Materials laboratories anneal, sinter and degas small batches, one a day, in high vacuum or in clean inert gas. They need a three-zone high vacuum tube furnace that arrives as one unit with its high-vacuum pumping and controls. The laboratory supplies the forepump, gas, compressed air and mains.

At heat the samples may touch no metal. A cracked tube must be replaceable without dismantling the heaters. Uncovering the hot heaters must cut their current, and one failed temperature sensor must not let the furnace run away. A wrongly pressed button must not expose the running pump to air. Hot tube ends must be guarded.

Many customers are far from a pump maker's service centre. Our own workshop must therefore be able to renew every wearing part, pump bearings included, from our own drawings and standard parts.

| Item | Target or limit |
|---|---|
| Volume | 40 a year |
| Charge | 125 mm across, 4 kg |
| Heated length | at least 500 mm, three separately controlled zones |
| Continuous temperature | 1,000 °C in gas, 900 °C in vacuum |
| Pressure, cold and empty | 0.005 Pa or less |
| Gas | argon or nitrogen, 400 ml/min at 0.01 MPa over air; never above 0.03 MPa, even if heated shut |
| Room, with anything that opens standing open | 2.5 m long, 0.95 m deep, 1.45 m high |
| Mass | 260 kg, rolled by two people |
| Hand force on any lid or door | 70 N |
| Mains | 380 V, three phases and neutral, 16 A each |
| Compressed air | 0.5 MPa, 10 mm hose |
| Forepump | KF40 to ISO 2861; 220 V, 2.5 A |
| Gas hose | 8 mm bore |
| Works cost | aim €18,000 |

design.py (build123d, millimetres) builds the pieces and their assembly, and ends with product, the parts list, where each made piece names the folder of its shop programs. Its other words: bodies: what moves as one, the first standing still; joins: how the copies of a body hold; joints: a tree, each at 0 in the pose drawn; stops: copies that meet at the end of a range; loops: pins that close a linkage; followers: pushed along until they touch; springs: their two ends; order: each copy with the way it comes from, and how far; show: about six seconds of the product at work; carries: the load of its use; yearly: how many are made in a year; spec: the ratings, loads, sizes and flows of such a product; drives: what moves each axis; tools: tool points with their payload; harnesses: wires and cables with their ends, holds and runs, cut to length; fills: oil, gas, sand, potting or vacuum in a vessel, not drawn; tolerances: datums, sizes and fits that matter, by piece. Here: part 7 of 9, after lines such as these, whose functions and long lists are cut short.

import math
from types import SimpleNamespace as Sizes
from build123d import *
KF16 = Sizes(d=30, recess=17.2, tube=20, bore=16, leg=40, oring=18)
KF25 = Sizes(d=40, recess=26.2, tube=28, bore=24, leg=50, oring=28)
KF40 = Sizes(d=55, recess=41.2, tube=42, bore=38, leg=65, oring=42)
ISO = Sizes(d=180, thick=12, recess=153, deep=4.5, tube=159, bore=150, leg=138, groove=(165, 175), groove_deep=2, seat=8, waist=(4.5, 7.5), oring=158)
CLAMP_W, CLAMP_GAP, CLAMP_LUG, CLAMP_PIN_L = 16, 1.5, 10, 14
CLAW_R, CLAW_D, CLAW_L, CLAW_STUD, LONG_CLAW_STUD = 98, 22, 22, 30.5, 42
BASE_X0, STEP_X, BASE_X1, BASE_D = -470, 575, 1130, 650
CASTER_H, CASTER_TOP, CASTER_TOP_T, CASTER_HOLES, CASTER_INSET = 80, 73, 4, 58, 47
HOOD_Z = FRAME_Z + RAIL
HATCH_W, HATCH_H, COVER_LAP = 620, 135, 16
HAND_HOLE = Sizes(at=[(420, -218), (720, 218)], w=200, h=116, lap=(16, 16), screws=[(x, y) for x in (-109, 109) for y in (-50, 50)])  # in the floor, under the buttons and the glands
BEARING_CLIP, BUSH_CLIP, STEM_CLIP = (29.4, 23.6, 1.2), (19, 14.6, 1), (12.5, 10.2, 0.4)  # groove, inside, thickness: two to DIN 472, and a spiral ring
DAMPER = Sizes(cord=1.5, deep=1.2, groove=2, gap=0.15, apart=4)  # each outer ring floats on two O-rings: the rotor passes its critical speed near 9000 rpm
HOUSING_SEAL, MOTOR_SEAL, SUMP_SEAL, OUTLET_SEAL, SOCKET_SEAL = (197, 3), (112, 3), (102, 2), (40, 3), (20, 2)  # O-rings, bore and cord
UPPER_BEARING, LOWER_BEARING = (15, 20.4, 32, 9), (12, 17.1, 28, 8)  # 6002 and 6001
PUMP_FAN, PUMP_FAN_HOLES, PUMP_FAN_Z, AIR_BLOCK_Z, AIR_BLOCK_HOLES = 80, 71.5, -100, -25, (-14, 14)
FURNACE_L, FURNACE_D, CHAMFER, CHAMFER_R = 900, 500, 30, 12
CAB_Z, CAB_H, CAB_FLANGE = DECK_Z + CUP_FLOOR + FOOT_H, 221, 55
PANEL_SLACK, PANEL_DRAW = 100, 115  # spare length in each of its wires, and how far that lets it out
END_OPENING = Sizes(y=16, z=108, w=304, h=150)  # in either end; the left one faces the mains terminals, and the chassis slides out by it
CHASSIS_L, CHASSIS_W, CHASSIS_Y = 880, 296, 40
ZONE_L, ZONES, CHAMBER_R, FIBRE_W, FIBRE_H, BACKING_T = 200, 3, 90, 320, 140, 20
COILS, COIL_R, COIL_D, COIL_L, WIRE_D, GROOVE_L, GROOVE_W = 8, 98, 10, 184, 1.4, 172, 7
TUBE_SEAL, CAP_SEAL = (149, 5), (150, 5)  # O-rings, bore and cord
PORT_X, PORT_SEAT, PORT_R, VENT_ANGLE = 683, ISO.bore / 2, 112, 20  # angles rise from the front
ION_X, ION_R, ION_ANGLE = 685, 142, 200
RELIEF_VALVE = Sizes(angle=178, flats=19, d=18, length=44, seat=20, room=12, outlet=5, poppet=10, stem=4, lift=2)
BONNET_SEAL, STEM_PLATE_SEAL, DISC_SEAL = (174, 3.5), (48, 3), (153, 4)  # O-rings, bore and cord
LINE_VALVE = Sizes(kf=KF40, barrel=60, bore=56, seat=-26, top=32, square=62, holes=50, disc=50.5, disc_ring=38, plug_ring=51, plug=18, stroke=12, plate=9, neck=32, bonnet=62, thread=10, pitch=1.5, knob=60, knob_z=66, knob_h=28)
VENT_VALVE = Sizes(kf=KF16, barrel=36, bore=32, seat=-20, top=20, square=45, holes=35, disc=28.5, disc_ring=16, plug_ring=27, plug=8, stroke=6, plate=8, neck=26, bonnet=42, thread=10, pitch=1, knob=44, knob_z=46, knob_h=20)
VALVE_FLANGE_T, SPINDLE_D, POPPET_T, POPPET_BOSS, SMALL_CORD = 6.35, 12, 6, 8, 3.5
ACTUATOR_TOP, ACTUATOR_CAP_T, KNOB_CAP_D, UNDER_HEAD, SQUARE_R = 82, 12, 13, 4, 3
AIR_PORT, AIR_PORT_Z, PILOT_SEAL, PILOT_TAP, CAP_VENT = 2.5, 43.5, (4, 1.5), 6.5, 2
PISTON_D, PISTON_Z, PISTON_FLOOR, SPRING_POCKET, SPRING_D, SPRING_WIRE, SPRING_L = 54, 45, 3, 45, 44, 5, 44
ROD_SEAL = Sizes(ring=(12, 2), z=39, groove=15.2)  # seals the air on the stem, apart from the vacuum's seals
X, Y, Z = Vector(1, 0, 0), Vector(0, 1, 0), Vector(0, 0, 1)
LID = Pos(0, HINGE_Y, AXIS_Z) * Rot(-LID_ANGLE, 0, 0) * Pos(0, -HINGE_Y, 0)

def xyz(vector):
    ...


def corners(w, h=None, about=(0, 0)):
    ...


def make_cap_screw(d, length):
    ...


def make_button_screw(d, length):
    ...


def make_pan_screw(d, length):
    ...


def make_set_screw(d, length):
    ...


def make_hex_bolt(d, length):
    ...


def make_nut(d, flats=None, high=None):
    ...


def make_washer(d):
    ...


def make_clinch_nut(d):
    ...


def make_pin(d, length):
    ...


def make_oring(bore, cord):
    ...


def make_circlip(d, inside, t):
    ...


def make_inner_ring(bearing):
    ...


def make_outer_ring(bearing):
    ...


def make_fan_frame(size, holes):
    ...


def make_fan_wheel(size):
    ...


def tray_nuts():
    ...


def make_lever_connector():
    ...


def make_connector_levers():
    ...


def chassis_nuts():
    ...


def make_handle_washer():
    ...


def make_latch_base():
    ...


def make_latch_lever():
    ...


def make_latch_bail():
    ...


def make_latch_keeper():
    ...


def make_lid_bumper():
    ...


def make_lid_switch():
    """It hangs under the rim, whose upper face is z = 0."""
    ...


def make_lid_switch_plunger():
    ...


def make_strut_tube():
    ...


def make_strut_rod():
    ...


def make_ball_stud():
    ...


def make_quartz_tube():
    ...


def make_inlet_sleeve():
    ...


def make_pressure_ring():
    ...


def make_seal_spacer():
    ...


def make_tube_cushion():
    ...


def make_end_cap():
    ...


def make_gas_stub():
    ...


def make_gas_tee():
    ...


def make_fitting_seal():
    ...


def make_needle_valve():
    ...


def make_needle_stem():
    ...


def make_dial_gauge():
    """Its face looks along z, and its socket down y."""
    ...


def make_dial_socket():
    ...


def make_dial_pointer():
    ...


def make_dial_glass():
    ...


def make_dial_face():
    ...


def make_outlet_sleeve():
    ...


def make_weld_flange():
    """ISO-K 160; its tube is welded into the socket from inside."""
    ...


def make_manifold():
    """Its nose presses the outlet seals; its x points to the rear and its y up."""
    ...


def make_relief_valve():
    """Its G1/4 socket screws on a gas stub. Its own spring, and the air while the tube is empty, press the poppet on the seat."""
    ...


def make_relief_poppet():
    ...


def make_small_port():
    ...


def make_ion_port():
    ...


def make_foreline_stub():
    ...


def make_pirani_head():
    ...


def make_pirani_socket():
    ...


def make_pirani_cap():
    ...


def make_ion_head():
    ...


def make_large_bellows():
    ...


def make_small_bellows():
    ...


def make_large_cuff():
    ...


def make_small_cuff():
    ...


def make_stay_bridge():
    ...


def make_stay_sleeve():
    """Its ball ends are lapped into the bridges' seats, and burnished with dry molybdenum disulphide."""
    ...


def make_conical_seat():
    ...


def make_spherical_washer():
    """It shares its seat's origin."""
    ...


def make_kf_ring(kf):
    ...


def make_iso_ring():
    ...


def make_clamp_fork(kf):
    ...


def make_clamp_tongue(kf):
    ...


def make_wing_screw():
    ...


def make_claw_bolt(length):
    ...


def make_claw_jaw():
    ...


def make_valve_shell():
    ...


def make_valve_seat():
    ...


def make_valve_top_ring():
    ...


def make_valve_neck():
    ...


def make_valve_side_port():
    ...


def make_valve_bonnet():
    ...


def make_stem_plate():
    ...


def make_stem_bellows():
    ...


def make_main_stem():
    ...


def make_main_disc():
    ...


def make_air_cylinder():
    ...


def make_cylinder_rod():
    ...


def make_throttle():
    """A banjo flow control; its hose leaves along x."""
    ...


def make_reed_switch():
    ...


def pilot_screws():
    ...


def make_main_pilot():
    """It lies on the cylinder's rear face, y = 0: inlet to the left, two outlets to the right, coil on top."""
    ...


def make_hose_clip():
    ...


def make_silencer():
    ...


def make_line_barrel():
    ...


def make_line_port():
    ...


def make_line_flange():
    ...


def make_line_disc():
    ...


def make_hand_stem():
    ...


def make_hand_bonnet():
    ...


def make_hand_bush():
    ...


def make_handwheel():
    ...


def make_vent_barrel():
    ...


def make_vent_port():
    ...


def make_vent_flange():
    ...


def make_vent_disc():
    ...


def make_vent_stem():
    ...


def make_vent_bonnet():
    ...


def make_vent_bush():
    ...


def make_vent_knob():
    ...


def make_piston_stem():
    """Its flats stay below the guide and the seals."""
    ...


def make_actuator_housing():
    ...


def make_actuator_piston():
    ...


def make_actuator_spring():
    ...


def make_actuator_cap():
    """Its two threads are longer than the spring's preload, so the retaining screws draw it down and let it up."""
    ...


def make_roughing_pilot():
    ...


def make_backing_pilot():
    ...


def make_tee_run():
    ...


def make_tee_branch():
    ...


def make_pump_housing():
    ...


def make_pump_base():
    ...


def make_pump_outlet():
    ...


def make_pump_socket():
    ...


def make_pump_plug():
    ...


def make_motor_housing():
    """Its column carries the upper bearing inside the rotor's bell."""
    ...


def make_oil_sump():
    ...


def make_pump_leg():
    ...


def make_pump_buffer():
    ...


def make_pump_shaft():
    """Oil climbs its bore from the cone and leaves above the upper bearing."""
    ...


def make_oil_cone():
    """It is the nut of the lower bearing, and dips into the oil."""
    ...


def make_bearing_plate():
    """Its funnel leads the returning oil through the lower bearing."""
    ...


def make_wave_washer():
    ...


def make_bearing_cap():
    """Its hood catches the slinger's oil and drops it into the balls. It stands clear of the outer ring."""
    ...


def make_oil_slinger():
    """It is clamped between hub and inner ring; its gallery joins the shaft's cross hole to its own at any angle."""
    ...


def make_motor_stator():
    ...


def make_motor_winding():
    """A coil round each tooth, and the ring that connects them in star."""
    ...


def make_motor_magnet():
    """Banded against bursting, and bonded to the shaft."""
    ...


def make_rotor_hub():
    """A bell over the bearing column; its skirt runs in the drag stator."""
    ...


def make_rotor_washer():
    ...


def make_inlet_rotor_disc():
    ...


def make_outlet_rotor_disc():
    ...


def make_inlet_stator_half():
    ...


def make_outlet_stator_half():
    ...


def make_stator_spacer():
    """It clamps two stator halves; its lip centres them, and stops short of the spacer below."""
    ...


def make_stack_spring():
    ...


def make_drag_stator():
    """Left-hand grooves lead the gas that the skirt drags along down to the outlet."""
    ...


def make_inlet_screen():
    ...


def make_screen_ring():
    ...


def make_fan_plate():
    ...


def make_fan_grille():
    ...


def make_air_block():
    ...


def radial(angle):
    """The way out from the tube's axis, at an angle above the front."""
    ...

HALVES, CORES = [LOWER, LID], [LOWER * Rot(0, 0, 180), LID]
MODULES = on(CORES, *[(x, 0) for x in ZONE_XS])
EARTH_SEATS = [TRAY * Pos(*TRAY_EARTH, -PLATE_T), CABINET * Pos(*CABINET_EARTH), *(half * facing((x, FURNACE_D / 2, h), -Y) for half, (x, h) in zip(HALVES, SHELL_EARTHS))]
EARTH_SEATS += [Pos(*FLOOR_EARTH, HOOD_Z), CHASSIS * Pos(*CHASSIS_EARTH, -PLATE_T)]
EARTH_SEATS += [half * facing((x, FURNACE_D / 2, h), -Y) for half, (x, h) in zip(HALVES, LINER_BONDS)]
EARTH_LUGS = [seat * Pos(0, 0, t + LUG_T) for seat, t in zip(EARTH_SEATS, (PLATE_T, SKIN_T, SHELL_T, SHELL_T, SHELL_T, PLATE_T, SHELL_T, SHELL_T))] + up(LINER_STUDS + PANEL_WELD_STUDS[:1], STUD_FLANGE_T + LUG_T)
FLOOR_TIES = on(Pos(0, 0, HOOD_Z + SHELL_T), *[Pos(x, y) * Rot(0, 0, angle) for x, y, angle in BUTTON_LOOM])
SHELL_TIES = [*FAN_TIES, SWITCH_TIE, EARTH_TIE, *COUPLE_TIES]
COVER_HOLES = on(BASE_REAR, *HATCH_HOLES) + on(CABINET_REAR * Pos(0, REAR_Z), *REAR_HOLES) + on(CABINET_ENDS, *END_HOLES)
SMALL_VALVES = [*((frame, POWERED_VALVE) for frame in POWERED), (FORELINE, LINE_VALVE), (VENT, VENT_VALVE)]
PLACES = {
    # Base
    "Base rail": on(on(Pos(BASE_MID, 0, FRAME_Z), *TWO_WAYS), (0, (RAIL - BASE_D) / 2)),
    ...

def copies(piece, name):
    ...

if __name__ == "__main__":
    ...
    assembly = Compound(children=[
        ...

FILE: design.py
        *copies(make_handle_washer(), "Handle washer"),  # Handle washer
        *copies(make_hex_bolt(6, 16), "Handle screw"),  # Handle screw
        *copies(make_latch_base(), "Latch base"),  # Latch base
        *copies(make_latch_lever(), "Latch lever"),  # Latch lever
        *copies(make_latch_bail(), "Latch bail"),  # Latch bail
        *copies(make_latch_keeper(), "Latch keeper"),  # Latch keeper
        *copies(make_clinch_nut(3), "Latch nut"),  # Latch nut
        *copies(make_pan_screw(3, 6), "Latch screw"),  # Latch screw
        *copies(make_lid_bumper(), "Lid bumper"),  # Lid bumper
        *copies(make_lid_switch(), "Lid switch"),  # Lid switch
        *copies(make_lid_switch_plunger(), "Lid switch plunger"),  # Lid switch plunger
        *copies(make_nut(10, 14, 2.5), "Lid switch nut"),  # Lid switch nut
        *copies(make_strut_tube(), "Gas spring tube"),  # Gas spring tube
        *copies(make_strut_rod(), "Gas spring rod"),  # Gas spring rod
        *copies(make_ball_stud(), "Ball stud"),  # Ball stud
        *copies(make_quartz_tube(), "Quartz tube"),  # Quartz tube
        *copies(make_pressure_ring(), "Pressure ring"),  # Pressure ring
        *copies(make_oring(*TUBE_SEAL), "Tube seal"),  # Tube seal
        *copies(make_seal_spacer(), "Seal spacer"),  # Seal spacer
        *copies(make_tube_cushion(), "Tube cushion"),  # Tube cushion
        *copies(make_inlet_sleeve(), "Inlet sleeve"),  # Inlet sleeve
        *copies(make_oring(*CAP_SEAL), "Cap seal"),  # Cap seal
        *copies(make_end_cap(), "End cap"),  # End cap
        *copies(make_cap_screw(5, 16), "Flange screw"),  # Flange screw
        *copies(make_gas_stub(), "Gas stub"),  # Gas stub
        *copies(make_gas_tee(), "Gas tee"),  # Gas tee
        *copies(make_fitting_seal(), "Fitting seal"),  # Fitting seal
        *copies(make_needle_valve(), "Needle valve"),  # Needle valve
        *copies(make_needle_stem(), "Needle stem"),  # Needle stem
        *copies(make_dial_gauge(), "Dial gauge"),  # Dial gauge
        *copies(make_dial_face(), "Dial face"),  # Dial face
        *copies(make_dial_socket(), "Dial socket"),  # Dial socket
        *copies(make_dial_pointer(), "Dial pointer"),  # Dial pointer
        *copies(make_dial_glass(), "Dial glass"),  # Dial glass
        *copies(make_outlet_sleeve(), "Outlet sleeve"),  # Outlet sleeve
        *copies(make_manifold(), "Manifold"),  # Manifold
        *copies(make_small_port(), "Small port"),  # Small port
        *copies(make_ion_port(), "Ion port"),  # Ion port
        *copies(make_pirani_head(), "Pirani head"),  # Pirani head
        *copies(make_pirani_socket(), "Pirani socket"),  # Pirani socket
        *copies(make_pirani_cap(), "Pirani cap"),  # Pirani cap
        *copies(make_ion_head(), "Ion head"),  # Ion head
        *copies(make_relief_valve(), "Relief valve"),  # Relief valve
        *copies(make_relief_poppet(), "Relief poppet"),  # Relief poppet
        *copies(make_large_bellows(), "Large bellows"),  # Large bellows
        *copies(make_large_cuff(), "Large cuff"),  # Large cuff
        *copies(make_stay_bridge(), "Stay bridge"),  # Stay bridge
        *copies(make_stay_sleeve(), "Stay sleeve"),  # Stay sleeve
        *copies(make_conical_seat(), "Conical seat washer"),  # Conical seat washer
        *copies(make_spherical_washer(), "Spherical washer"),  # Spherical washer
        *copies(make_cap_screw(6, 100), "Stay screw"),  # Stay screw
        *copies(make_nut(6), "Stay nut"),  # Stay nut
        *copies(make_weld_flange(), "Weld flange"),  # Weld flange
        *copies(make_iso_ring(), "ISO ring"),  # ISO ring
        *copies(make_oring(ISO.oring, 5.3), "ISO seal"),  # ISO seal
        *copies(make_claw_bolt(CLAW_STUD), "Claw bolt"),  # Claw bolt
        *copies(make_claw_bolt(LONG_CLAW_STUD), "Long claw bolt"),  # Long claw bolt
        *copies(make_claw_jaw(), "Claw jaw"),  # Claw jaw
        *copies(make_nut(8), "Claw nut"),  # Claw nut
        *copies(make_kf_ring(KF40), "KF40 ring"),  # KF40 ring
        *copies(make_oring(KF40.oring, 5), "KF40 seal"),  # KF40 seal
        *copies(make_clamp_fork(KF40), "KF40 clamp fork"),  # KF40 clamp fork
        *copies(make_clamp_tongue(KF40), "KF40 clamp tongue"),  # KF40 clamp tongue
        *copies(make_kf_ring(KF16), "KF16 ring"),  # KF16 ring
        *copies(make_oring(KF16.oring, 5), "KF16 seal"),  # KF16 seal
        *copies(make_clamp_fork(KF16), "KF16 clamp fork"),  # KF16 clamp fork
        *copies(make_clamp_tongue(KF16), "KF16 clamp tongue"),  # KF16 clamp tongue
        *copies(make_kf_ring(KF25), "KF25 ring"),  # KF25 ring
        *copies(make_oring(KF25.oring, 5), "KF25 seal"),  # KF25 seal
        *copies(make_clamp_fork(KF25), "KF25 clamp fork"),  # KF25 clamp fork
        *copies(make_clamp_tongue(KF25), "KF25 clamp tongue"),  # KF25 clamp tongue
        *copies(make_pin(4, CLAMP_PIN_L), "Clamp pin"),  # Clamp pin
        *copies(make_wing_screw(), "Wing screw"),  # Wing screw
        *copies(make_valve_shell(), "Valve shell"),  # Valve shell
        *copies(make_valve_seat(), "Valve seat"),  # Valve seat
        *copies(make_valve_top_ring(), "Valve top ring"),  # Valve top ring
        *copies(make_valve_neck(), "Valve neck"),  # Valve neck
        *copies(make_valve_side_port(), "Valve side port"),  # Valve side port
        *copies(make_valve_bonnet(), "Valve bonnet"),  # Valve bonnet
        *copies(make_oring(*BONNET_SEAL), "Bonnet seal"),  # Bonnet seal
        *copies(make_cap_screw(6, 16), "Bonnet screw"),  # Bonnet screw
        *copies(make_stem_plate(), "Stem plate"),  # Stem plate
        *copies(make_oring(*STEM_PLATE_SEAL), "Stem plate seal"),  # Stem plate seal
        *copies(make_washer(5), "Stem plate washer"),  # Stem plate washer
        *copies(make_stem_bellows(), "Stem bellows"),  # Stem bellows
        *copies(make_main_stem(), "Main stem"),  # Main stem
        *copies(make_main_disc(), "Main disc"),  # Main disc
        *copies(make_set_screw(4, 12), "Disc set screw"),  # Disc set screw
        *copies(make_oring(*DISC_SEAL), "Main disc seal"),  # Main disc seal
        *copies(make_air_cylinder(), "Air cylinder"),  # Air cylinder
        *copies(make_cylinder_rod(), "Cylinder rod"),  # Cylinder rod
        *copies(make_cap_screw(10, 150), "Cylinder screw"),  # Cylinder screw
        *copies(make_throttle(), "Throttle"),  # Throttle
        *copies(make_reed_switch(), "Reed switch"),  # Reed switch
        *copies(make_main_pilot(), "Main pilot"),  # Main pilot
        *copies(make_silencer(), "Silencer"),  # Silencer
        *copies(make_hose_clip(), "Hose clip"),  # Hose clip
        *copies(make_lever_connector(), "Lever connector"),  # Lever connector
        *copies(make_connector_levers(), "Connector levers"),  # Connector levers
        *copies(make_line_barrel(), "Line barrel"),  # Line barrel
        *copies(make_line_port(), "Line port"),  # Line port
        *copies(make_line_flange(), "Line flange"),  # Line flange
        *copies(make_line_disc(), "Line disc"),  # Line disc
        *copies(make_oring(LINE_VALVE.disc_ring, SMALL_CORD), "Line disc seal"),  # Line disc seal
        *copies(make_oring(LINE_VALVE.plug_ring, 2.5), "Line bonnet seal"),  # Line bonnet seal
        *copies(make_circlip(*STEM_CLIP), "Circlip"),  # Circlip
        *copies(make_oring(8.5, 2), "Stem seal"),  # Stem seal
        *copies(make_piston_stem(), "Piston stem"),  # Piston stem
        *copies(make_actuator_housing(), "Actuator housing"),  # Actuator housing
        *copies(make_actuator_piston(), "Actuator piston"),  # Actuator piston
        *copies(make_oring(PISTON_D - 6, 3), "Piston seal"),  # Piston seal
        *copies(make_oring(*ROD_SEAL.ring), "Rod seal"),  # Rod seal
        *copies(make_actuator_spring(), "Actuator spring"),  # Actuator spring
        *copies(make_actuator_cap(), "Actuator cap"),  # Actuator cap
        *copies(make_cap_screw(4, 60), "Actuator screw"),  # Actuator screw
        *copies(make_cap_screw(4, 50), "Retaining screw"),  # Retaining screw
        *copies(make_roughing_pilot(), "Roughing pilot"),  # Roughing pilot
        *copies(make_backing_pilot(), "Backing pilot"),  # Backing pilot
        *copies(make_oring(*PILOT_SEAL), "Pilot seal"),  # Pilot seal
        *copies(make_cap_screw(3, 20), "Pilot screw"),  # Pilot screw
        *copies(make_hand_stem(), "Hand stem"),  # Hand stem
        *copies(make_hand_bonnet(), "Hand bonnet"),  # Hand bonnet
        *copies(make_hand_bush(), "Hand bush"),  # Hand bush
        *copies(make_handwheel(), "Handwheel"),  # Handwheel
        *copies(make_vent_barrel(), "Vent barrel"),  # Vent barrel
        *copies(make_vent_port(), "Vent port"),  # Vent port
        *copies(make_vent_flange(), "Vent flange"),  # Vent flange
        *copies(make_vent_disc(), "Vent disc"),  # Vent disc
        *copies(make_oring(VENT_VALVE.disc_ring, SMALL_CORD), "Vent disc seal"),  # Vent disc seal
        *copies(make_oring(VENT_VALVE.plug_ring, 2.5), "Vent bonnet seal"),  # Vent bonnet seal
        *copies(make_vent_stem(), "Vent stem"),  # Vent stem
        *copies(make_vent_bonnet(), "Vent bonnet"),  # Vent bonnet
        *copies(make_vent_bush(), "Vent bush"),  # Vent bush
        *copies(make_vent_knob(), "Vent knob"),  # Vent knob
        *copies(make_circlip(*BUSH_CLIP), "Bush clip"),  # Bush clip
        *copies(make_cap_screw(4, 10), "Hand bonnet screw"),  # Hand bonnet screw
        *copies(make_cap_screw(3, 10), "Knob screw"),  # Knob screw
        *copies(make_pin(KNOB_CAP_D, 4), "Knob cap"),  # Knob cap
        *copies(make_tee_run(), "Tee run"),  # Tee run
        *copies(make_tee_branch(), "Tee branch"),  # Tee branch
        *copies(make_small_bellows(), "Small bellows"),  # Small bellows
        *copies(make_small_cuff(), "Small cuff"),  # Small cuff
        *copies(make_foreline_stub(), "Foreline stub"),  # Foreline stub
        *copies(make_pump_housing(), "Pump housing"),  # Pump housing
        *copies(make_pump_base(), "Pump base"),  # Pump base
        *copies(make_oring(*HOUSING_SEAL), "Housing seal"),  # Housing seal
        *copies(make_cap_screw(8, 70), "Housing screw"),  # Housing screw
        *copies(make_motor_housing(), "Motor housing"),  # Motor housing
        *copies(make_oring(*MOTOR_SEAL), "Motor seal"),  # Motor seal
        *copies(make_cap_screw(6, 20), "Motor screw"),  # Motor screw
        *copies(make_motor_stator(), "Motor stator"),  # Motor stator
        *copies(make_motor_winding(), "Motor winding"),  # Motor winding
        *copies(make_motor_magnet(), "Motor magnet"),  # Motor magnet
        *copies(make_pump_shaft(), "Pump shaft"),  # Pump shaft
        *copies(make_inner_ring(UPPER_BEARING), "Upper inner ring"),  # Upper inner ring
        *copies(make_outer_ring(UPPER_BEARING), "Upper outer ring"),  # Upper outer ring
        *copies(make_oring(UPPER_BEARING[2], DAMPER.cord), "Upper damping ring"),  # Upper damping ring
        *copies(make_inner_ring(LOWER_BEARING), "Lower inner ring"),  # Lower inner ring
        *copies(make_outer_ring(LOWER_BEARING), "Lower outer ring"),  # Lower outer ring
        *copies(make_oring(LOWER_BEARING[2], DAMPER.cord), "Lower damping ring"),  # Lower damping ring
        *copies(make_wave_washer(), "Wave washer"),  # Wave washer
        *copies(make_circlip(*BEARING_CLIP), "Bearing clip"),  # Bearing clip
        *copies(make_bearing_plate(), "Bearing plate"),  # Bearing plate
        *copies(make_bearing_cap(), "Bearing cap"),  # Bearing cap
        *copies(make_oil_slinger(), "Oil slinger"),  # Oil slinger
        *copies(make_cap_screw(4, 10), "Bearing screw"),  # Bearing screw
        *copies(make_oil_cone(), "Oil cone"),  # Oil cone
        *copies(make_oil_sump(), "Oil sump"),  # Oil sump
        *copies(make_button_screw(5, 8), "Oil plug"),  # Oil plug
        *copies(make_oring(*SUMP_SEAL), "Sump seal"),  # Sump seal
        *copies(make_rotor_hub(), "Rotor hub"),  # Rotor hub
        *copies(make_outlet_rotor_disc(), "Outlet rotor disc"),  # Outlet rotor disc
        *copies(make_inlet_rotor_disc(), "Inlet rotor disc"),  # Inlet rotor disc
        *copies(make_rotor_washer(), "Rotor washer"),  # Rotor washer
        *copies(make_nut(12), "Rotor nut"),  # Rotor nut
        *copies(make_set_screw(6, 6), "Trim screw"),  # Trim screw
        *copies(make_drag_stator(), "Drag stator"),  # Drag stator
        *copies(make_outlet_stator_half(), "Outlet stator half"),  # Outlet stator half
        *copies(make_inlet_stator_half(), "Inlet stator half"),  # Inlet stator half
        *copies(make_stator_spacer(), "Stator spacer"),  # Stator spacer
        *copies(make_stack_spring(), "Stack spring"),  # Stack spring
        *copies(make_inlet_screen(), "Inlet screen"),  # Inlet screen
        *copies(make_screen_ring(), "Screen ring"),  # Screen ring
        *copies(make_pump_outlet(), "Pump outlet"),  # Pump outlet
        *copies(make_oring(*OUTLET_SEAL), "Outlet seal"),  # Outlet seal
        *copies(make_cap_screw(4, 16), "Outlet screw"),  # Outlet screw
        *copies(make_pump_socket(), "Pump socket"),  # Pump socket
        *copies(make_oring(*SOCKET_SEAL), "Socket seal"),  # Socket seal
        *copies(make_cap_screw(3, 10), "Socket screw"),  # Socket screw
        *copies(make_pump_plug(), "Pump plug"),  # Pump plug
        *copies(make_pump_leg(), "Pump leg"),  # Pump leg
        *copies(make_pump_buffer(), "Pump buffer"),  # Pump buffer
        *copies(make_cap_screw(8, 12), "Buffer screw"),  # Buffer screw
        *copies(make_fan_plate(), "Fan plate"),  # Fan plate
        *copies(make_fan_frame(PUMP_FAN, PUMP_FAN_HOLES), "Pump fan"),  # Pump fan
        *copies(make_fan_wheel(PUMP_FAN), "Pump fan wheel"),  # Pump fan wheel
        *copies(make_fan_grille(), "Fan grille"),  # Fan grille
        *copies(make_cap_screw(4, 35), "Pump fan screw"),  # Pump fan screw
        *copies(make_air_block(), "Air block"),  # Air block
        *copies(make_cap_screw(4, 30), "Air block screw"),  # Air block screw
    ])


# ======== Bodies, joins and order ========


def every(*names):
    return [f"{name}-{k + 1}" for name in names for k in range(len(PLACES[name]))]


def share(k, of, *names):
    """The k-th of so many equal shares of each piece's copies."""
    return [copy for name in names for n in [len(PLACES[name]) // of] for copy in every(name)[k * n : (k + 1) * n]]


def some(name, first, last):
    return every(name)[first - 1 : last]


def lots(name, *counts):
    """A piece's copies, dealt out in lots of these sizes."""
    return [every(name)[sum(counts[:k]) :][:count] for k, count in enumerate(counts)]


def mounts(*places):
    return [every("Tie mount")[PLACES["Tie mount"].index(place)] for place in places]


def place_of(copy):
    name, _, number = copy.rpartition("-")
    return Plane(PLACES[name][int(number) - 1])


def joined(how, many, few):
    """Joins each of many to its share of few."""
    return [[copy, few[k * len(few) // len(many)], how] for k, copy in enumerate(many)]


def put(what, *moves):
    """A step of the order; the moves lead from the place outward."""
    step = {"put": [what] if isinstance(what, str) else what}
    if len(moves) == 1:
        return step | {"from": xyz(moves[0].normalized()), "travel": round(moves[0].length, 1)}
    return step | ({"path": [xyz(move) for move in moves]} if moves else {})


def each(what, *moves):
    return [put(copy, *moves) for copy in what]


def fit(what, travel):
    """Steps that bring copies in along their own axes."""
    ways = {}
    for copy in what:
        ways.setdefault(tuple(xyz(place_of(copy).z_dir)), []).append(copy)
    return [put(alike, Vector(way) * travel) for way, alike in ways.items()]


def singly(what, travel, *moves):
    """One step a copy: along its own axis first, then by the moves."""
    return [put(copy, place_of(copy).z_dir * travel, *moves) for copy in what]


def by_hatch(what, travel):
    """Steps for what is reached through the base's rear hatch."""
    spots = [place_of(copy) for copy in what]
    return [put(copy, at.z_dir * travel, Vector(-at.origin.X, 0, HOOD_Z + HATCH_H / 2 - at.origin.Z), Y * (BASE_D - at.origin.Y)) for copy, at in zip(what, spots)]


def by_hand_hole(k, what, travel):
    """Steps for what is reached through hand hole k of the floor, while the base stands on trestles."""
    (x, y), spots = HAND_HOLE.at[k], [place_of(copy) for copy in what]
    return [put(copy, at.z_dir * travel, Vector(x, y, free.Z) - free, -Z * 200) for copy, at in zip(what, spots) for free in [at.origin + at.z_dir * travel]]


def by_end_opening(what, travel):
    """Steps for what is reached through the opening in the cabinet's nearer end."""
    return [put(copy, at.z_dir * travel, X * math.copysign(FURNACE_L / 4, at.origin.X)) for copy in what for at in [place_of(copy)]]


def aside(name, order, *moves):
    """Builds a group on the bench, and puts it in."""
    return [{"group": name, "steps": order}, put(f"@{name}", *moves)]


def covers(ducts):
    return [duct.replace("-", " cover-") for duct in ducts]


def earthing(k):
    return singly(share(k, len(EARTH_LUGS), "Earth washer", "Earth nut"), 15)


def base_order():
    tray = [put("Base tray-1"), *fit([*TRAY_FIXING_NUTS, *TRAY_NUTS], 8), *fit([*some("Board standoff", 1, 4), "Earth stud-1"], -15), *earthing(0)]
    for bracket, nut in zip(every("Rail bracket"), RAIL_NUTS):
        tray += aside(f"nutted {bracket.lower()}", [put(bracket), *fit([nut], 8)], Z * 20)
    tray += [*fit(every("DIN rail", "Terminal rail"), 20), *fit(TRAY_RAIL_SCREWS, 15)]
    tray += [*each(TRAY_DEVICES, Y * 20), *each([TRAY_TERMINALS, TRAY_END_PLATES, TRAY_END_CLAMPS], Z * 20), put(every("Interlock board", "Field terminals"), Z * 20), *fit([*some("Board screw", 1, 4), *every("Field screw")], 15)]
    tray += [*each(TRAY_DUCTS, Z * 20), *fit(TRAY_DUCT_SCREWS, 65), *each(covers(TRAY_DUCTS), Z * 70)]
    order = [put("Base rail-1"), put(every("Base end rail", "Base cross rail"), Y * 60), put("Base rail-2", Y * 60), put(every("Caster plate"), -Z * 20), put(every("Base post"), Z * 30), *aside("floor", [put("Base floor-1"), *fit(["Earth stud-5"], -15)], Z * 150)]
    order += [put(every("Furnace bearer", "Pump bearer"), Z * 30), *fit(every("Cup nut"), 15), put("Hood top-1", Z * 180)]
    order += [*aside("front", [put("Hood front-1"), *fit(INSTRUMENT_NUTS, 8)], -Y * 30), *aside("rear", [put("Hood rear-1"), *fit([*some("Cover nut", 1, 5), *ISOLATOR_NUTS], 8)], Y * 30)]
    for k in range(4):
        order.append(put(share(k, 4, "Caster top", *SWIVEL_PIECES, "Caster wheel"), -Z * 30))
        order += [put(bolt, -Z * 11, Vector(*way, 0) * 2) for bolt, way in zip(share(k, 4, "Caster bolt"), corners(CASTER_HOLES))]
    order += [*by_hand_hole(0, mounts(*FLOOR_TIES), 10), *fit(["Power gland-1", "Power gland-2", "Cable gland-1", *every("Signal gland"), "Forepump socket-1"], 30)]
    order += [*by_hatch(["Power gland nut-1", "Power gland nut-2", "Socket nut-1"], 30), *by_hand_hole(1, ["Cable gland nut-1", *every("Signal gland nut")], 30), put(every("Isolator", "Isolator handle"), Y * 70), *fit(ISOLATOR_SCREWS, 15)]
    order += [*(put(share(k, 4, "Valve button", "Valve button cap"), -Y * 45) for k in range(4)), *by_hand_hole(0, every("Valve button nut"), 60), *by_hatch(["Earth washer-5", "Earth nut-5"], 15)]
    order += [put(every("Pump controller", "Controller screen", "Drive keypad", "Drive lamps", "Controller handle", "Controller rocker"), -Y * 300), put(every("Vacuum readout", "Readout window", "Readout keypad", "Readout lamps", "Readout rocker"), -Y * 220), *fit(every("Instrument screw"), 15)]
    return [*order, *aside("tray", tray, Z * 8, Y * 300), *fit(every("Tray screw"), 15)]

def cabinet_order():
    panel = [put("Control panel-1"), *fit(every("Panel stud"), 15), *earthing(len(EARTH_LUGS) - 1)]
    for k in range(ZONES):
        panel += [put(share(k, ZONES, "Temperature controller", "Controller window", "Controller keypad"), -Y * 110), put(share(k, ZONES, "Ammeter", "Ammeter scale"), -Y * 55)]
    keys = zip(every("Signal lamp", "Stop button", "Start button", "Selector switch"), every("Lamp lens", "Stop button cap", "Start button cap", "Selector knob"))
    panel += [put(every("Controller clip", "Ammeter clip"), Y * 110), *(put(list(key), -Y * 45) for key in keys), *fit(every("Panel button nut"), 40)]
    chassis = [put("Chassis plate-1"), *fit(CHASSIS_NUTS, 8), *fit([*some("Board standoff", 5, 16), "Earth stud-6"], -15), *earthing(5), put("Chassis rail-1", Z * 20), *fit(CHASSIS_RAIL_SCREWS, 15), *each(CHASSIS_DEVICES, Z * 20), put(every("Heat sink", "Trigger board"), Z * 20)]
    chassis += [*fit([*SINK_SCREWS, *some("Board screw", 5, 16)], 12), put(every("Thyristor"), Z * 20), *fit(every("Thyristor screw"), 20)]
    chassis += [put(every("Thyristor link"), Z * 10), *fit(every("Pole screw"), 15), *each(CHASSIS_DUCTS, Z * 20), *fit(CHASSIS_DUCT_SCREWS, 65)]
    order = [put("Cabinet wrapper-1"), *fit([*every("Cabinet nut"), *some("Cover nut", 6, 11)], 8), *each(every("Panel frame", "Panel seat"), Y * 90, Z * 230)]
    order += [*aside("left end", [put("Cabinet left end-1"), *fit([*FLOWMETER_NUTS, *END_COVER_NUTS[:4]], 8)], -X * 20), *aside("right end", [put("Cabinet right end-1"), *fit(END_COVER_NUTS[4:], 8)], X * 20)]
    order += [*fit([*every("Chassis standoff"), "Earth stud-2"], -15), *earthing(1)]
    order += [*aside("panel", panel, -Y * PANEL_DRAW), *by_end_opening(PANEL_WASHERS + PANEL_NUTS, 130)]
    order += [*aside("chassis", chassis, Z * 30, Y * (END_OPENING.y - CHASSIS_Y), -X * FURNACE_L), *fit(every("Chassis screw"), 15), *each(covers(CHASSIS_DUCTS), Z * 200)]
    order += [*fit(["Power gland-3", "Conduit gland-1", "Cable gland-2"], 15), *singly(["Power gland nut-3", *some("Cable gland nut", 2, 3)], 12, -Y * 70, Z * 200), put("Flowmeter bracket-1", -X * 20), *fit(BRACKET_SCREWS, 12)]
    return [*order, put(every("Flowmeter", "Flowmeter scale", "Flowmeter knob"), -Y * 35), *fit(every("Flowmeter nut"), 28)]


def bed_order():
    order = [put("Bed rail-1"), put(every("Bed end bar", "Bed cross bar"), Y * 40), put("Bed rail-2", Y * 40), *fit(every("Bed sleeve", "Bed rivet nut"), 20), put(every("Wing plate"), Z * 20)]
    return [*order, *fit(every("Wing plate screw"), 12)]


def stand_order(k):
    under_nuts, under_heads = lots("Stand washer", 4, 4, 8, 8)[k::2]
    order = [put(f"Stand foot-{k + 1}"), *fit(every(("Tall upright", "Short upright")[k]), 20), put(f"Saddle-{k + 1}", X * 50), *fit(under_heads, 5), *fit(share(k, 2, "Upright screw"), 25)]
    return [*aside(f"stand {k + 1}", order, Z * 30), *fit(share(k, 2, "Stand bolt"), 28), *(put(what, -Z * 25, X * (240 * k - 120)) for what in (under_nuts, share(k, 2, "Stand nut")))]


def shell_order(k):
    """The lower shell, 0, or the lid's, 1, with all that is fixed from inside."""
    inward, ends = Plane(HALVES[k]).z_dir, every(SHELL_ENDS[k])
    order = [put(SHELLS[k]), *fit(share(k, 2, "Hinge nut", "Latch nut"), 8)]
    for bracket, nut in zip(share(k, 2, "Liner bracket"), share(k, 2, "Strip nut")):
        order += aside(f"nutted {bracket.lower()}", [put(bracket), *fit([nut], 8)], -place_of(bracket).y_dir * 40, -inward * 50)
    for sheet, post in zip(ends, every(STRUT_POSTS[k])):
        order += aside(f"braced {sheet.lower()}", [put(sheet), *fit([post], 30)], place_of(sheet).x_dir * 40)
    order += [*fit(share(k, 2, "Strut boss", "Guard nut"), 8), *fit([f"Earth stud-{k + 3}", f"Earth stud-{k + 7}"], -15), *earthing(k + 2), *earthing(k + 6)]
    if k:
        front, washers = -Plane(LID).y_dir, every("Handle washer")
        order += [put("Handle plate-1", front * -40, -inward * 90), put(washers[::2], front * 10), put(every("Lid handle", "Latch keeper"), front * 20), put(washers[1::2], front * -10), *fit(every("Handle screw"), 20), *fit(["Conduit gland-2", "Cable gland-3"], 15), *fit(some("Cable gland nut", 4, 5), 12)]
    else:
        order += [*fit([*SHELL_FAN_NUTS, *every("Grommet"), *mounts(*SHELL_TIES)], 8), *(put(share(n, 2, "Shell fan", "Shell fan wheel"), -Z * 20) for n in range(2)), *fit(every("Fan screw"), 35), put(every("Lid bumper"), Z * 10)]
        order += [*fit(every("Terminal cover"), 30), *fit(TERMINAL_COVER_SCREWS, 12)]
        order += [put(every("Lid switch", "Lid switch plunger"), -Z * 15, Y * 60, Z * 80), put("Lid switch nut-1", Z * 12), *(put(share(n, 2, "Latch base", "Latch lever", "Latch bail"), -Y * 20) for n in range(2))]
    return [*order, *fit(share(k, 2, "Latch screw"), 10)]


def module_order(n):
    """The coils slide into their bores; links and terminal rods are welded on, and covered."""
    along, modules = Plane(MODULES[n]).x_dir, len(MODULES)
    order = [put(f"Heater module-{n + 1}"), put(share(n, modules, "Heating element"), along * ZONE_L), *fit(share(n, modules, "Coil link"), 20)]
    return [*order, put(share(n, modules, *TERMINAL_RODS), along * -20), *fit(share(n, modules, "Link cover"), 10)]


def core_order(k):
    """The liner with its fibre, screwed into shell k, then collars and guards."""
    out, couple = -Plane(CORES[k]).z_dir, (("Limit couple",), ("Thermocouple", "Couple junction"))[k]
    order = [put(f"Liner-{k + 1}"), put(share(k, 2, "Vent strip", "Lacing bar", "Liner stud"), -out * 20), *earthing(len(EARTH_SEATS) + k), put(f"Backing board-{k + 1}", out * 170)]
    for n in range(ZONES * k, ZONES * (k + 1)):
        order += aside(f"wired module {n + 1}", module_order(n), out * 190)
    order += [*each(share(k, 2, "End board", "Vestibule"), out * 160), *fit(share(k, 2, "Fibre anchor"), 35), put(share(k, 2, "Heater terminal"), -out * 25), *fit(share(2 * k, 4, "Terminal screw"), 18)]
    order += [*(put(share(n, ZONES, *couple), out * 120) for n in range(ZONES)), put(share(k, 2, "Couple block"), -out * 35), *fit(share(2 * k + 1, 4, "Terminal screw"), 18), *fit(share(k, 2, "Couple set screw"), 15)]
    order = [*aside(f"core {k + 1}", order, out * 200), *fit(share(k, 2, "Strip screw"), 12)]
    for collar, guard, trim in zip(*(share(k, 2, name) for name in ("Fibre collar", "Guard", "Guard trim"))):
        along = place_of(guard).x_dir
        order += [put(collar, along * 20), *aside(f"trimmed {guard.lower()}", [put(guard), put(trim, along * 20)], along * 30)]
    return [*order, *fit(share(k, 2, "Guard screw"), 12)]


def tube_order():
    order = [put("Quartz tube-1"), *each(["Pressure ring-1", "Tube seal-1", "Seal spacer-1", "Tube seal-2", "Tube cushion-1", "Inlet sleeve-1"], -X * 60), *fit(RING_SCREWS, 20), put("Cap seal-1", -X * 10)]
    order += [*aside("cap", [put("End cap-1"), put("Gas stub-1", -X * 15)], -X * 20), *fit(CAP_SCREWS, 20), *aside("sealed tee", [put("Gas tee-1"), *fit(some("Fitting seal", 1, 3), 15)], -X * 15), put(every("Needle valve", "Needle stem"), -X * 15), put(every("Dial gauge", "Dial face", "Dial socket", "Dial pointer", "Dial glass"), Z * 15)]
    order += each(["Outlet sleeve-1", "Tube seal-3", "Seal spacer-2", "Tube seal-4", "Tube cushion-2"], X * 60)
    return [*order, *aside("manifold", manifold_order(), X * 40), *singly(MANIFOLD_SCREWS, 20)]


def manifold_order():
    order = [put("Manifold-1"), put("Weld flange-4", X * 10), *fit(every("Small port", "Ion port"), -15), *fit(["Gas stub-2"], 15)]
    order += aside("sealed relief valve", [put(every("Relief valve", "Relief poppet")), *fit(["Fitting seal-4"], 15)], radial(RELIEF_VALVE.angle) * 15)
    order += [*ring_order("KF16", 1, Z), put(every("Pirani head", "Pirani socket", "Pirani cap"), Z * 15), *clamp_order("KF16", 1, 8)]
    order += [*ring_order("KF16", 2, radial(VENT_ANGLE)), *aside("vent valve", small_valve_order(3), radial(VENT_ANGLE) * 15), *clamp_order("KF16", 2, 9)]
    return [*order, *ring_order("KF25", 1, radial(ION_ANGLE)), put("Ion head-1", radial(ION_ANGLE) * 15), *clamp_order("KF25", 1, 10)]


def ring_order(size, n, way):
    return aside(f"{size} ring {n}", [put(f"{size} ring-{n}"), put(f"{size} seal-{n}", way * 10)], way * 10)


def clamp_order(size, n, number):
    """Clamp n of its size, with the pin and wing screw of that number."""
    joint = place_of(f"{size} ring-{n}")
    return [put(f"{size} clamp fork-{n}", joint.y_dir * 45), put(f"{size} clamp tongue-{n}", -joint.y_dir * 45), *fit([f"Clamp pin-{number}"], 15), *fit([f"Wing screw-{number}"], 24)]


def hook(claws, hand):
    return [put(claw, place_of(claw).z_dir * 2.5 * hand, place_of(claw).x_dir * 30) for claw in claws]


def claw_nuts(k, length=CLAW_STUD):
    return [put(nut, place_of(nut).z_dir * (length - CLAW_L + 0.5), place_of(nut).x_dir * 30) for nut in share(k, 3, "Claw nut")]


def pump_order():
    order = [put("Motor housing-1"), put(every("Motor stator", "Motor winding"), -Z * 80), *aside("spindle", [put("Pump shaft-1"), put("Motor magnet-1", -Z * 75)], -Z * 290)]
    order += [put(every("Upper damping ring"), Z * 80), put(every("Upper inner ring", "Upper outer ring"), Z * 80), *each(["Oil slinger-1", "Bearing cap-1"], Z * 70)]
    order += [*aside("damped plate", [put("Bearing plate-1"), put(every("Lower damping ring"), -Z * 20)], -Z * 35), put("Wave washer-1", -Z * 30), put(every("Lower inner ring", "Lower outer ring"), -Z * 30)]
    order += [put("Bearing clip-1", -Z * 30), *fit(every("Bearing screw"), 15), put("Oil cone-1", -Z * 20), put("Motor seal-1", Z * 200), put("Pump base-1", Z * 200), *fit(every("Motor screw"), 25)]
    order += [*each(["Sump seal-1", "Oil sump-1"], -Z * 85), *fit(every("Oil plug"), 12), put("Drag stator-1", Z * 140)]
    # The discs go on hot and close the hub's bore, which is reamed only then. The rotor is first balanced on an arbor; here it drops on its shaft, warmed to 120 C, and stays there
    order += [*aside("rotor", [put("Rotor hub-1"), *each(every("Outlet rotor disc", "Inlet rotor disc"), Z * 105)], Z * 140), *each(["Rotor washer-1", "Rotor nut-1"], Z * 25)]
    halves = every("Outlet stator half", "Inlet stator half")
    for k, spacer in enumerate(every("Stator spacer")):
        order += [put(halves[2 * k], Y * 100), put(halves[2 * k + 1], -Y * 100), put(spacer, Z * 105)]
    order += [put("Stack spring-1", Z * 15), put("Housing seal-1", Z * 150), *aside("welded housing", [put("Pump housing-1"), put("Weld flange-3", Z * 10)], Z * 150), *fit(every("Housing screw"), 75), put(every("Pump leg"), -Z * 20), put(every("Pump buffer"), -Z * 15)]
    order += [*aside("outlet", [put("Pump outlet-1"), put("Outlet seal-1", -X * 8)], X * 15), *fit(every("Outlet screw"), 25)]
    order += [*aside("socket", [put("Pump socket-1"), put("Socket seal-1", X * 12)], -X * 15), *fit(every("Socket screw"), 15), put("Pump plug-1", -X * 15)]
    # The finished pump is run in its own bearings and trimmed to G2.5: the three trim screws are ground to weight, and go in by the inlet
    order += [*fit(every("Trim screw"), 60), *each(["Inlet screen-1", "Screen ring-1"], Z * 15)]
    fan = [put("Fan plate-1"), put(every("Pump fan", "Pump fan wheel"), Y * 15), put("Fan grille-1", Y * 15), *fit(every("Pump fan screw"), 40), *fit(PUMP_FAN_NUTS, 10)]
    return [*order, *aside("cooling fan", fan, Y * 15), put("Air block-1", Y * 15), *fit(AIR_BLOCK_SCREWS, 35)]


def main_valve_order():
    stem = [put("Main stem-1"), put("Stem bellows-1", Z * 100), put("Stem plate-1", Z * 15), put("Stem plate seal-1", Z * 8)]
    works = [put("Valve bonnet-1"), put(every("Air cylinder", "Cylinder rod", "Reed switch"), Z * 125), *fit(every("Cylinder screw"), 170), *aside("sealed stem", stem, -Z * 110), *singly(every("Stem plate washer") + STEM_PLATE_SCREWS, 20)]
    works += [*aside("main disc", [put("Main disc-1"), put("Main disc seal-1", -Z * 8)], -Z * 20), *fit(every("Disc set screw"), 80), *fit(every("Throttle"), 12), put(every("Main pilot", "Silencer"), Y * 15), *fit(MAIN_PILOT_SCREWS, 35)]
    order = [put("Valve shell-1"), put("Valve neck-1", -X * 50), put("Valve side port-1", X * 15), put("Valve seat-1", -Z * 15), put("Valve top ring-1", Z * 15), *fit(some("Weld flange", 5, 6), -10), put("Bonnet seal-1", Z * 8)]
    return [*order, *aside("main valve works", works, Z * 200), *fit(every("Bonnet screw"), 25), put("Hose clip-1", Y * 30), *hook(some("Claw jaw", 5, 12), 1)]


def small_valve_order(k):
    """Roughing 0, backing 1, foreline 2, vent 3."""
    frame, kind, n = Plane(SMALL_VALVES[k][0]), "Vent" if k == 3 else "Line", k % 3 + 1
    out, stem = frame.z_dir, SMALL_STEMS[k]
    poppet = [put(f"{kind} disc-{n}"), put(f"{kind} disc seal-{n}", -out * 8), put(stem, out * 15), put(f"Circlip-{k + 1}", out * 5, frame.x_dir * -20), *each(share(k, 4, "Stem seal"), out * 70)]
    if k < 2:
        works = [put(f"Actuator housing-{n}"), put(f"Rod seal-{n}", out * 50), put(f"Line bonnet seal-{n}", -out * 15), *aside(f"poppet {k + 1}", poppet, -out * 60)]
        works += aside(f"piston {n}", [put(f"Actuator piston-{n}"), put(f"Piston seal-{n}", -out * 15)], out * 45)
        works += [put(f"Actuator spring-{n}", out * 40), put(f"Actuator cap-{n}", out * 15), *fit(share(k, 2, "Retaining screw"), 70)]
        last = [*fit(share(k, 2, "Actuator screw"), 70), *aside(f"sealed pilot {n}", [put(LINE_PILOTS[k]), put(f"Pilot seal-{n}", frame.x_dir * 8)], frame.x_dir * -15), *fit(share(k, 2, "Pilot screw"), 25)]
    else:
        bonnet, bush, knob = (("Hand bonnet-1", "Hand bush-1", "Handwheel-1"), ("Vent bonnet-1", "Vent bush-1", "Vent knob-1"))[k - 2]
        works = [put(bonnet), put(bush, out * 25), put(f"Bush clip-{k - 1}", out * 10), put(f"{kind} bonnet seal-{n}", -out * 15), *aside(f"poppet {k + 1}", poppet, -out * 70)]
        last = [*fit(share(k - 2, 2, "Hand bonnet screw"), 18), put(knob, out * 15), put(f"Knob screw-{k - 1}", out * 30), put(f"Knob cap-{k - 1}", out * 10)]
    body = [put(f"{kind} barrel-{n}"), put(f"{kind} port-{n}", frame.x_dir * 20), put(f"{kind} flange-{n}", out * 15)]
    return [*body, *aside(f"valve works {k + 1}", works, out * 70), *last]


def side_line_order():
    hose = [put("Small cuff-1"), put("Small bellows-1", Z * 10), put("Small cuff-2", Z * 10)]
    order = [put("Tee run-1"), put("Tee branch-1", X * 25)]
    for n, (name, group, way) in enumerate([("roughing valve", small_valve_order(0), Z), ("foreline valve", small_valve_order(2), X), ("small bellows", hose, -Z), ("backing valve", small_valve_order(1), -Z)], 1):
        order += [*ring_order("KF40", n, way), *aside(name, group, way * 15), *clamp_order("KF40", n, n)]
    return [*order, *ring_order("KF40", 5, -Z), put("Foreline stub-1", -Z * 10), *clamp_order("KF40", 5, 5)]


def pump_set_order():
    under_head, under_nut = (singly(share(k, 2, "Conical seat washer", "Spherical washer"), 15) for k in range(2))
    hose = [put("Large cuff-1"), put("Stay bridge-1", X * 30), *under_head, *fit(every("Stay screw"), 105), put("Stay sleeve-1", X * 80), put("Large bellows-1", X * 70), put("Large cuff-2", X * 35)]
    hose += [put("Stay bridge-2", X * 40), *under_nut, *fit(every("Stay nut"), 10), *fit(some("Weld flange", 1, 2), -10), *hook([*share(0, 2, "Claw bolt"), *every("Long claw bolt")], -1)]
    order = [*pump_order(), *ring_order("ISO", 3, Z), *hook(share(1, 2, "Claw bolt"), -1), *aside("main valve", main_valve_order(), Z * 50), *claw_nuts(2)]
    order += [*ring_order("ISO", 2, -X), *aside("large bellows", hose, -X * 50), *claw_nuts(1, LONG_CLAW_STUD), *ring_order("KF40", 6, X), *ring_order("KF40", 7, X)]
    return [*order, *aside("side line", side_line_order(), X * 20), *clamp_order("KF40", 6, 6), *clamp_order("KF40", 7, 7)]


def whole_order():
    order = [*base_order(), *each([every("Foot cup"), every("Rubber foot")], Z * 20), *aside("cabinet", cabinet_order(), Z * 30)]
    order += [put(copy, Z * 150, Y * math.copysign(CAB_FLANGE, -place_of(copy).origin.Y), Z * CAB_H) for copy in every("Foot washer", "Foot screw")]
    order += [*aside("bed", bed_order(), Z * 30), *aside("lower shell", shell_order(0), Z * 50), *fit(every("Bed bolt"), 35)]
    order += [*core_order(0), *stand_order(0), *stand_order(1), *aside("tube", tube_order(), Z * 160), *(put(share(k, 3, "Fixed leaf", "Lid leaf"), Y * 20) for k in range(3)), *fit(share(0, 2, "Hinge screw"), 12)]
    # The lid comes in two slings round its shell, and the pump set in one under the main valve
    order += [*aside("lid", [*shell_order(1), *core_order(1), *fit(every("Lid cover"), 10), *fit(LID_COVER_SCREWS, 12)], Plane(LID).y_dir * -40), *fit(share(1, 2, "Hinge screw"), 12)]
    # The ball studs are screwed in first, and the gas springs clipped on to them
    order += [put([f"Gas spring tube-{n}", f"Gas spring rod-{n}", f"Ball stud-{n}", f"Ball stud-{n + 2}"], way * 15) for n, way in ((1, -X), (2, X))]
    order += [*ring_order("ISO", 1, X), *hook(share(0, 3, "Claw jaw"), 1), *aside("pump set", pump_set_order(), X * 50), *claw_nuts(0), *fit(every("Buffer screw"), 95), put(every("Lever connector", "Connector levers"), Y * 50)]
    return [*order, put(every("Floor cover"), -Z * 40), *fit(FLOOR_COVER_SCREWS, 12), put(["Base hatch-1", "Cabinet cover-1"], Y * 20), *fit(every("End cover"), 10), *fit(COVER_WASHERS, 5), *fit(every("Cover screw"), 12)]


def all_joins():
    # The turned threads of the oil cone, pump legs, piston stems and the main stem's top go in with thread lock
    rails, bars, coils = every("Base rail"), every("Bed rail"), every("Heating element")
    joins = [[a, b, "weld"] for a in every("Base end rail", "Base cross rail", "Pump bearer", "Base floor") for b in rails]
    joins += [[a, b, "weld"] for a in every("Bed end bar", "Bed cross bar") for b in bars]
    welds = [
        (every("Caster plate"), rails * 2),
        (every("Base post"), ["Base end rail-1", "Base cross rail-2"] * 2),
        (every("Base post"), every("Furnace bearer")),
        (every("Base end rail", "Hood front", "Hood rear"), ["Hood top-1"]),
        (every("Hood front", "Hood rear"), rails),
        (every("Cabinet left end", "Cabinet right end", "Panel frame"), ["Cabinet wrapper-1"]),
        (["Panel seat-1"], ["Panel frame-1"]),
        (every(*SHELL_ENDS), SHELLS),
        (every(*STRUT_POSTS), every(*SHELL_ENDS)),
        (every("Lacing bar", "Liner stud"), every("Liner") * 2),
        (every("Panel stud"), ["Control panel-1"]),
        (every("Strut boss"), ["Lower shell end-1", "Lower shell end-2", "Lid end-2", "Lid end-1"]),
        # Argon arc welds of the heaters
        (every("Coil link"), [coil for k, coil in enumerate(coils) if k % COILS < COILS - 1]),
        (every("Coil link"), [coil for k, coil in enumerate(coils) if k % COILS > 0]),
        (every(*TERMINAL_RODS), coils[::COILS] + coils[COILS - 1 :: COILS]),
        # Spot welds
        (every("Liner bracket"), SHELLS),
        (every("Rail bracket"), ["Base tray-1"]),
        (every("Handle plate"), SHELLS[1:]),
        (every("Vent strip"), every("Liner")),
        # Vacuum-tight argon arc welds
        (every("Gas stub"), ["End cap-1", "Manifold-1"]),
        (every("Small port", "Ion port"), ["Manifold-1"]),
        (every("Large cuff", "Small cuff"), every("Large bellows", "Small bellows")),
        (every("Stay bridge"), every("Large cuff")),
        (every("Valve seat", "Valve top ring", "Valve neck", "Valve side port"), ["Valve shell-1"]),
        (every("Weld flange"), every("Large cuff", "Pump housing", "Manifold", "Valve neck", "Valve seat")),
        (["Stem bellows-1"], ["Stem plate-1"]),  # its lower end is welded to the main stem's foot too
        (every("Line port", "Vent port", "Line flange", "Vent flange"), every("Line barrel", "Vent barrel") * 2),
        (["Tee branch-1"], ["Tee run-1"]),
    ]
    presses = [
        # Self-clinching nuts, studs and standoffs
        (INSTRUMENT_NUTS, ["Hood front-1"]),
        ([*some("Cover nut", 1, 5), *ISOLATOR_NUTS], ["Hood rear-1"]),
        ([*TRAY_FIXING_NUTS, *TRAY_NUTS, *some("Board standoff", 1, 4)], ["Base tray-1"]),
        ([*CHASSIS_NUTS, *some("Board standoff", 5, 16)], ["Chassis plate-1"]),
        ([*some("Cover nut", 6, 11), *every("Cabinet nut", "Chassis standoff")], ["Cabinet wrapper-1"]),
        (FLOWMETER_NUTS, ["Cabinet left end-1"]),
        (END_COVER_NUTS, every("Cabinet left end", "Cabinet right end")),
        (every("Earth stud"), ["Base tray-1", "Cabinet wrapper-1", *SHELLS, "Base floor-1", "Chassis plate-1", *SHELLS]),
        (every("Guard nut"), every(*SHELL_ENDS)),
        (every("Hinge nut"), SHELLS),
        (every("Latch nut"), SHELLS),
        (SHELL_FAN_NUTS, SHELLS[:1]),
        (every("Strip nut"), every("Liner bracket")),
        (RAIL_NUTS, every("Rail bracket")),
        # Pins, bushes and caps
        (every("Clamp pin"), every("KF40 clamp fork", "KF16 clamp fork", "KF25 clamp fork")),
        (every("Hand bush", "Vent bush", "Knob cap"), every("Hand bonnet", "Vent bonnet", "Handwheel", "Vent knob")),
        # Light push fits, which the rotor nut and the oil cone clamp endwise
        (every("Upper inner ring", "Lower inner ring"), ["Pump shaft-1"]),
        # Shrink fits, put together hot and not in a press
        (every("Outlet rotor disc", "Inlet rotor disc"), ["Rotor hub-1"]),
        (["Rotor hub-1"], ["Pump shaft-1"]),
        (["Motor stator-1"], ["Motor housing-1"]),
    ]
    cemented = [
        (every("Link cover"), every("Heater module")),
        (every("Fibre collar"), every(*SHELL_ENDS)),
        # Epoxy
        (["Motor magnet-1"], ["Pump shaft-1"]),
        # Silicone glue, or self-adhesive
        (every("Guard trim"), every("Guard")),
        (every("Lid bumper"), SHELLS[:1]),
        (["Hose clip-1"], ["Valve seat-1"]),
        (mounts(*FLOOR_TIES), ["Base floor-1"]),
        (mounts(*SHELL_TIES), SHELLS[:1]),
    ]
    clamped = [(every("Controller clip", "Ammeter clip"), every("Temperature controller", "Ammeter"))]
    clamped += [(every(*(f"{size} clamp {half}" for size in ("KF40", "KF16", "KF25"))), flanges) for half in ("fork", "tongue") for flanges in zip(*KF_PAIRS)]
    clamped += [([*share(0, 2, "Claw bolt"), *every("Long claw bolt"), *share(1, 2, "Claw bolt"), *every("Claw jaw")], every("Weld flange"))]
    snapped = [(TRAY_DEVICES, ["DIN rail-1"]), *((row, every("Terminal rail")) for row in (TRAY_TERMINALS, TRAY_END_PLATES, TRAY_END_CLAMPS)), (CHASSIS_DEVICES, ["Chassis rail-1"]), (covers(TRAY_DUCTS + CHASSIS_DUCTS), TRAY_DUCTS + CHASSIS_DUCTS)]
    upset = [(every("Cup nut"), every("Furnace bearer") * 2), (every("Bed rivet nut"), bars * 4)]  # rivet nuts, which bulge behind the tube's wall
    kinds = {"weld": welds, "press": presses, "glue": cemented, "clamp": clamped, "snap": snapped, "crimp": upset}
    return joins + [join for how, pairs in kinds.items() for many, few in pairs for join in joined(how, many, few)]


TRAY_TERMINALS, TRAY_DEVICES = every("Mains terminals", "Service terminals"), every("Main breaker", "Pump breaker", "Forepump contactor", "Control supply")
CHASSIS_DEVICES = every("Cabinet terminals", "Control terminals", "Heater contactor", "Zone fuses", "Limit relay", "Control transformer") + some("Terminal end plate", 3, 4) + some("End clamp", 5, 7)
TRAY_END_PLATES, TRAY_END_CLAMPS = some("Terminal end plate", 1, 2), some("End clamp", 1, 4)
TRAY_DUCTS, CHASSIS_DUCTS = ["Cross duct-1", "Tray duct-1"], ["Cross duct-2", *every("Long duct", "Short duct")]
# Standard parts that serve in several places
ISOLATOR_NUTS, FLOWMETER_NUTS, RAIL_NUTS, TRAY_NUTS, CHASSIS_NUTS, SHELL_FAN_NUTS = lots("Device nut", 4, 2, 2, len(tray_nuts()), len(chassis_nuts()), 8)
TRAY_RAIL_SCREWS, CHASSIS_RAIL_SCREWS, TRAY_DUCT_SCREWS, CHASSIS_DUCT_SCREWS, BRACKET_SCREWS = lots("Device screw", 6, 3, 4, 8, 2)
ISOLATOR_SCREWS, SINK_SCREWS = lots("Long device screw", 4, 12)
TRAY_FIXING_NUTS, INSTRUMENT_NUTS = lots("Base nut", 4, 8)
COVER_WASHERS, PANEL_WASHERS = lots("Cover washer", len(COVER_HOLES), 4)
PANEL_NUTS, PUMP_FAN_NUTS = lots("Small nut", 4, 4)
AIR_BLOCK_SCREWS, MAIN_PILOT_SCREWS = lots("Air block screw", 2, len(pilot_screws()))
RING_SCREWS, CAP_SCREWS, MANIFOLD_SCREWS, STEM_PLATE_SCREWS = lots("Flange screw", 6, 6, 6, 6)
END_COVER_NUTS = some("Cover nut", 12, 19)
SWIVEL_PIECES = ("Caster body", "Caster pad", "Caster thumbwheel")
LID_COVER_SCREWS, TERMINAL_COVER_SCREWS, FLOOR_COVER_SCREWS = some("Service screw", 1, 6), some("Service screw", 7, 14), some("Service screw", 15, 22)
TERMINAL_RODS = ("Left terminal rod", "Right terminal rod")
# At full power, with the chamber at 1200 C. A terminal rod falls from the links' heat to its terminal's, and is given its mean
HOT = {"Heating element": 1280, "Coil link": 1200} | dict.fromkeys(TERMINAL_RODS, 650)
CHAMBER_WALLS = ("Quartz tube", "End cap", "Gas stub", "Inlet sleeve", "Manifold", "Small port", "Ion port", "Relief valve", "Vent barrel", "Weld flange", "Large cuff", "Large bellows", "Valve shell", "Valve seat", "Valve top ring", "Valve neck", "Valve side port", "Valve bonnet", "Stem plate", "Stem bellows")
LINE_WALLS = ("Line barrel", "Line port", "Actuator housing", "Hand bonnet", "Tee run", "Tee branch", "Small cuff", "Small bellows", "Foreline stub")
PUMP_WALLS = ("Pump housing", "Pump base", "Motor housing", "Oil sump", "Pump outlet")
SHELLS, SHELL_ENDS, STRUT_POSTS = ["Lower shell-1", "Lid shell-1"], ("Lower shell end", "Lid end"), ("Lower strut post", "Lid strut post")
SMALL_STEMS, LINE_PILOTS = every("Piston stem", "Hand stem", "Vent stem"), every("Roughing pilot", "Backing pilot")
KF_PAIRS = [
    ("Line port-1", "Tee run-1"), ("Line barrel-3", "Tee branch-1"), ("Tee run-1", "Small cuff-2"), ("Small cuff-1", "Line port-2"), ("Line port-3", "Foreline stub-1"),
    ("Line barrel-1", "Valve side port-1"), ("Line barrel-2", "Pump outlet-1"), ("Small port-1", "Pirani head-1"), ("Small port-2", "Vent barrel-1"), ("Ion port-1", "Ion head-1"),
]
IN_BOTH_HALVES = ("Liner bracket", "Lacing bar", "Strut boss", "Ball stud", "Liner", "Vent strip", "Strip nut", "Strip screw", "Liner stud", "Backing board", "Heater module", "Heating element", "Coil link", *TERMINAL_RODS, "Link cover", "End board", "Vestibule", "Fibre collar", "Fibre anchor", "Heater terminal", "Terminal screw", "Couple block", "Couple set screw", "Guard", "Guard trim", "Guard nut", "Guard screw", "Hinge nut", "Hinge screw", "Latch nut", "Latch screw")
HANDS = ("left", "right")
CORNERS = ("front left", "rear left", "front right", "rear right")
POPPETS = ("roughing valve", "backing valve", "foreline valve", "vent valve")
KEYS = {"roughing button": "Valve button cap-1", "main valve button": "Valve button cap-2", "backing button": "Valve button cap-3", "forepump button": "Valve button cap-4", "stop button": "Stop button cap-1", "start button": "Start button cap-1"}
FANS = {"right fan": ("Shell fan-1", "Shell fan wheel-1"), "left fan": ("Shell fan-2", "Shell fan wheel-2"), "pump fan": ("Pump fan-1", "Pump fan wheel-1")}
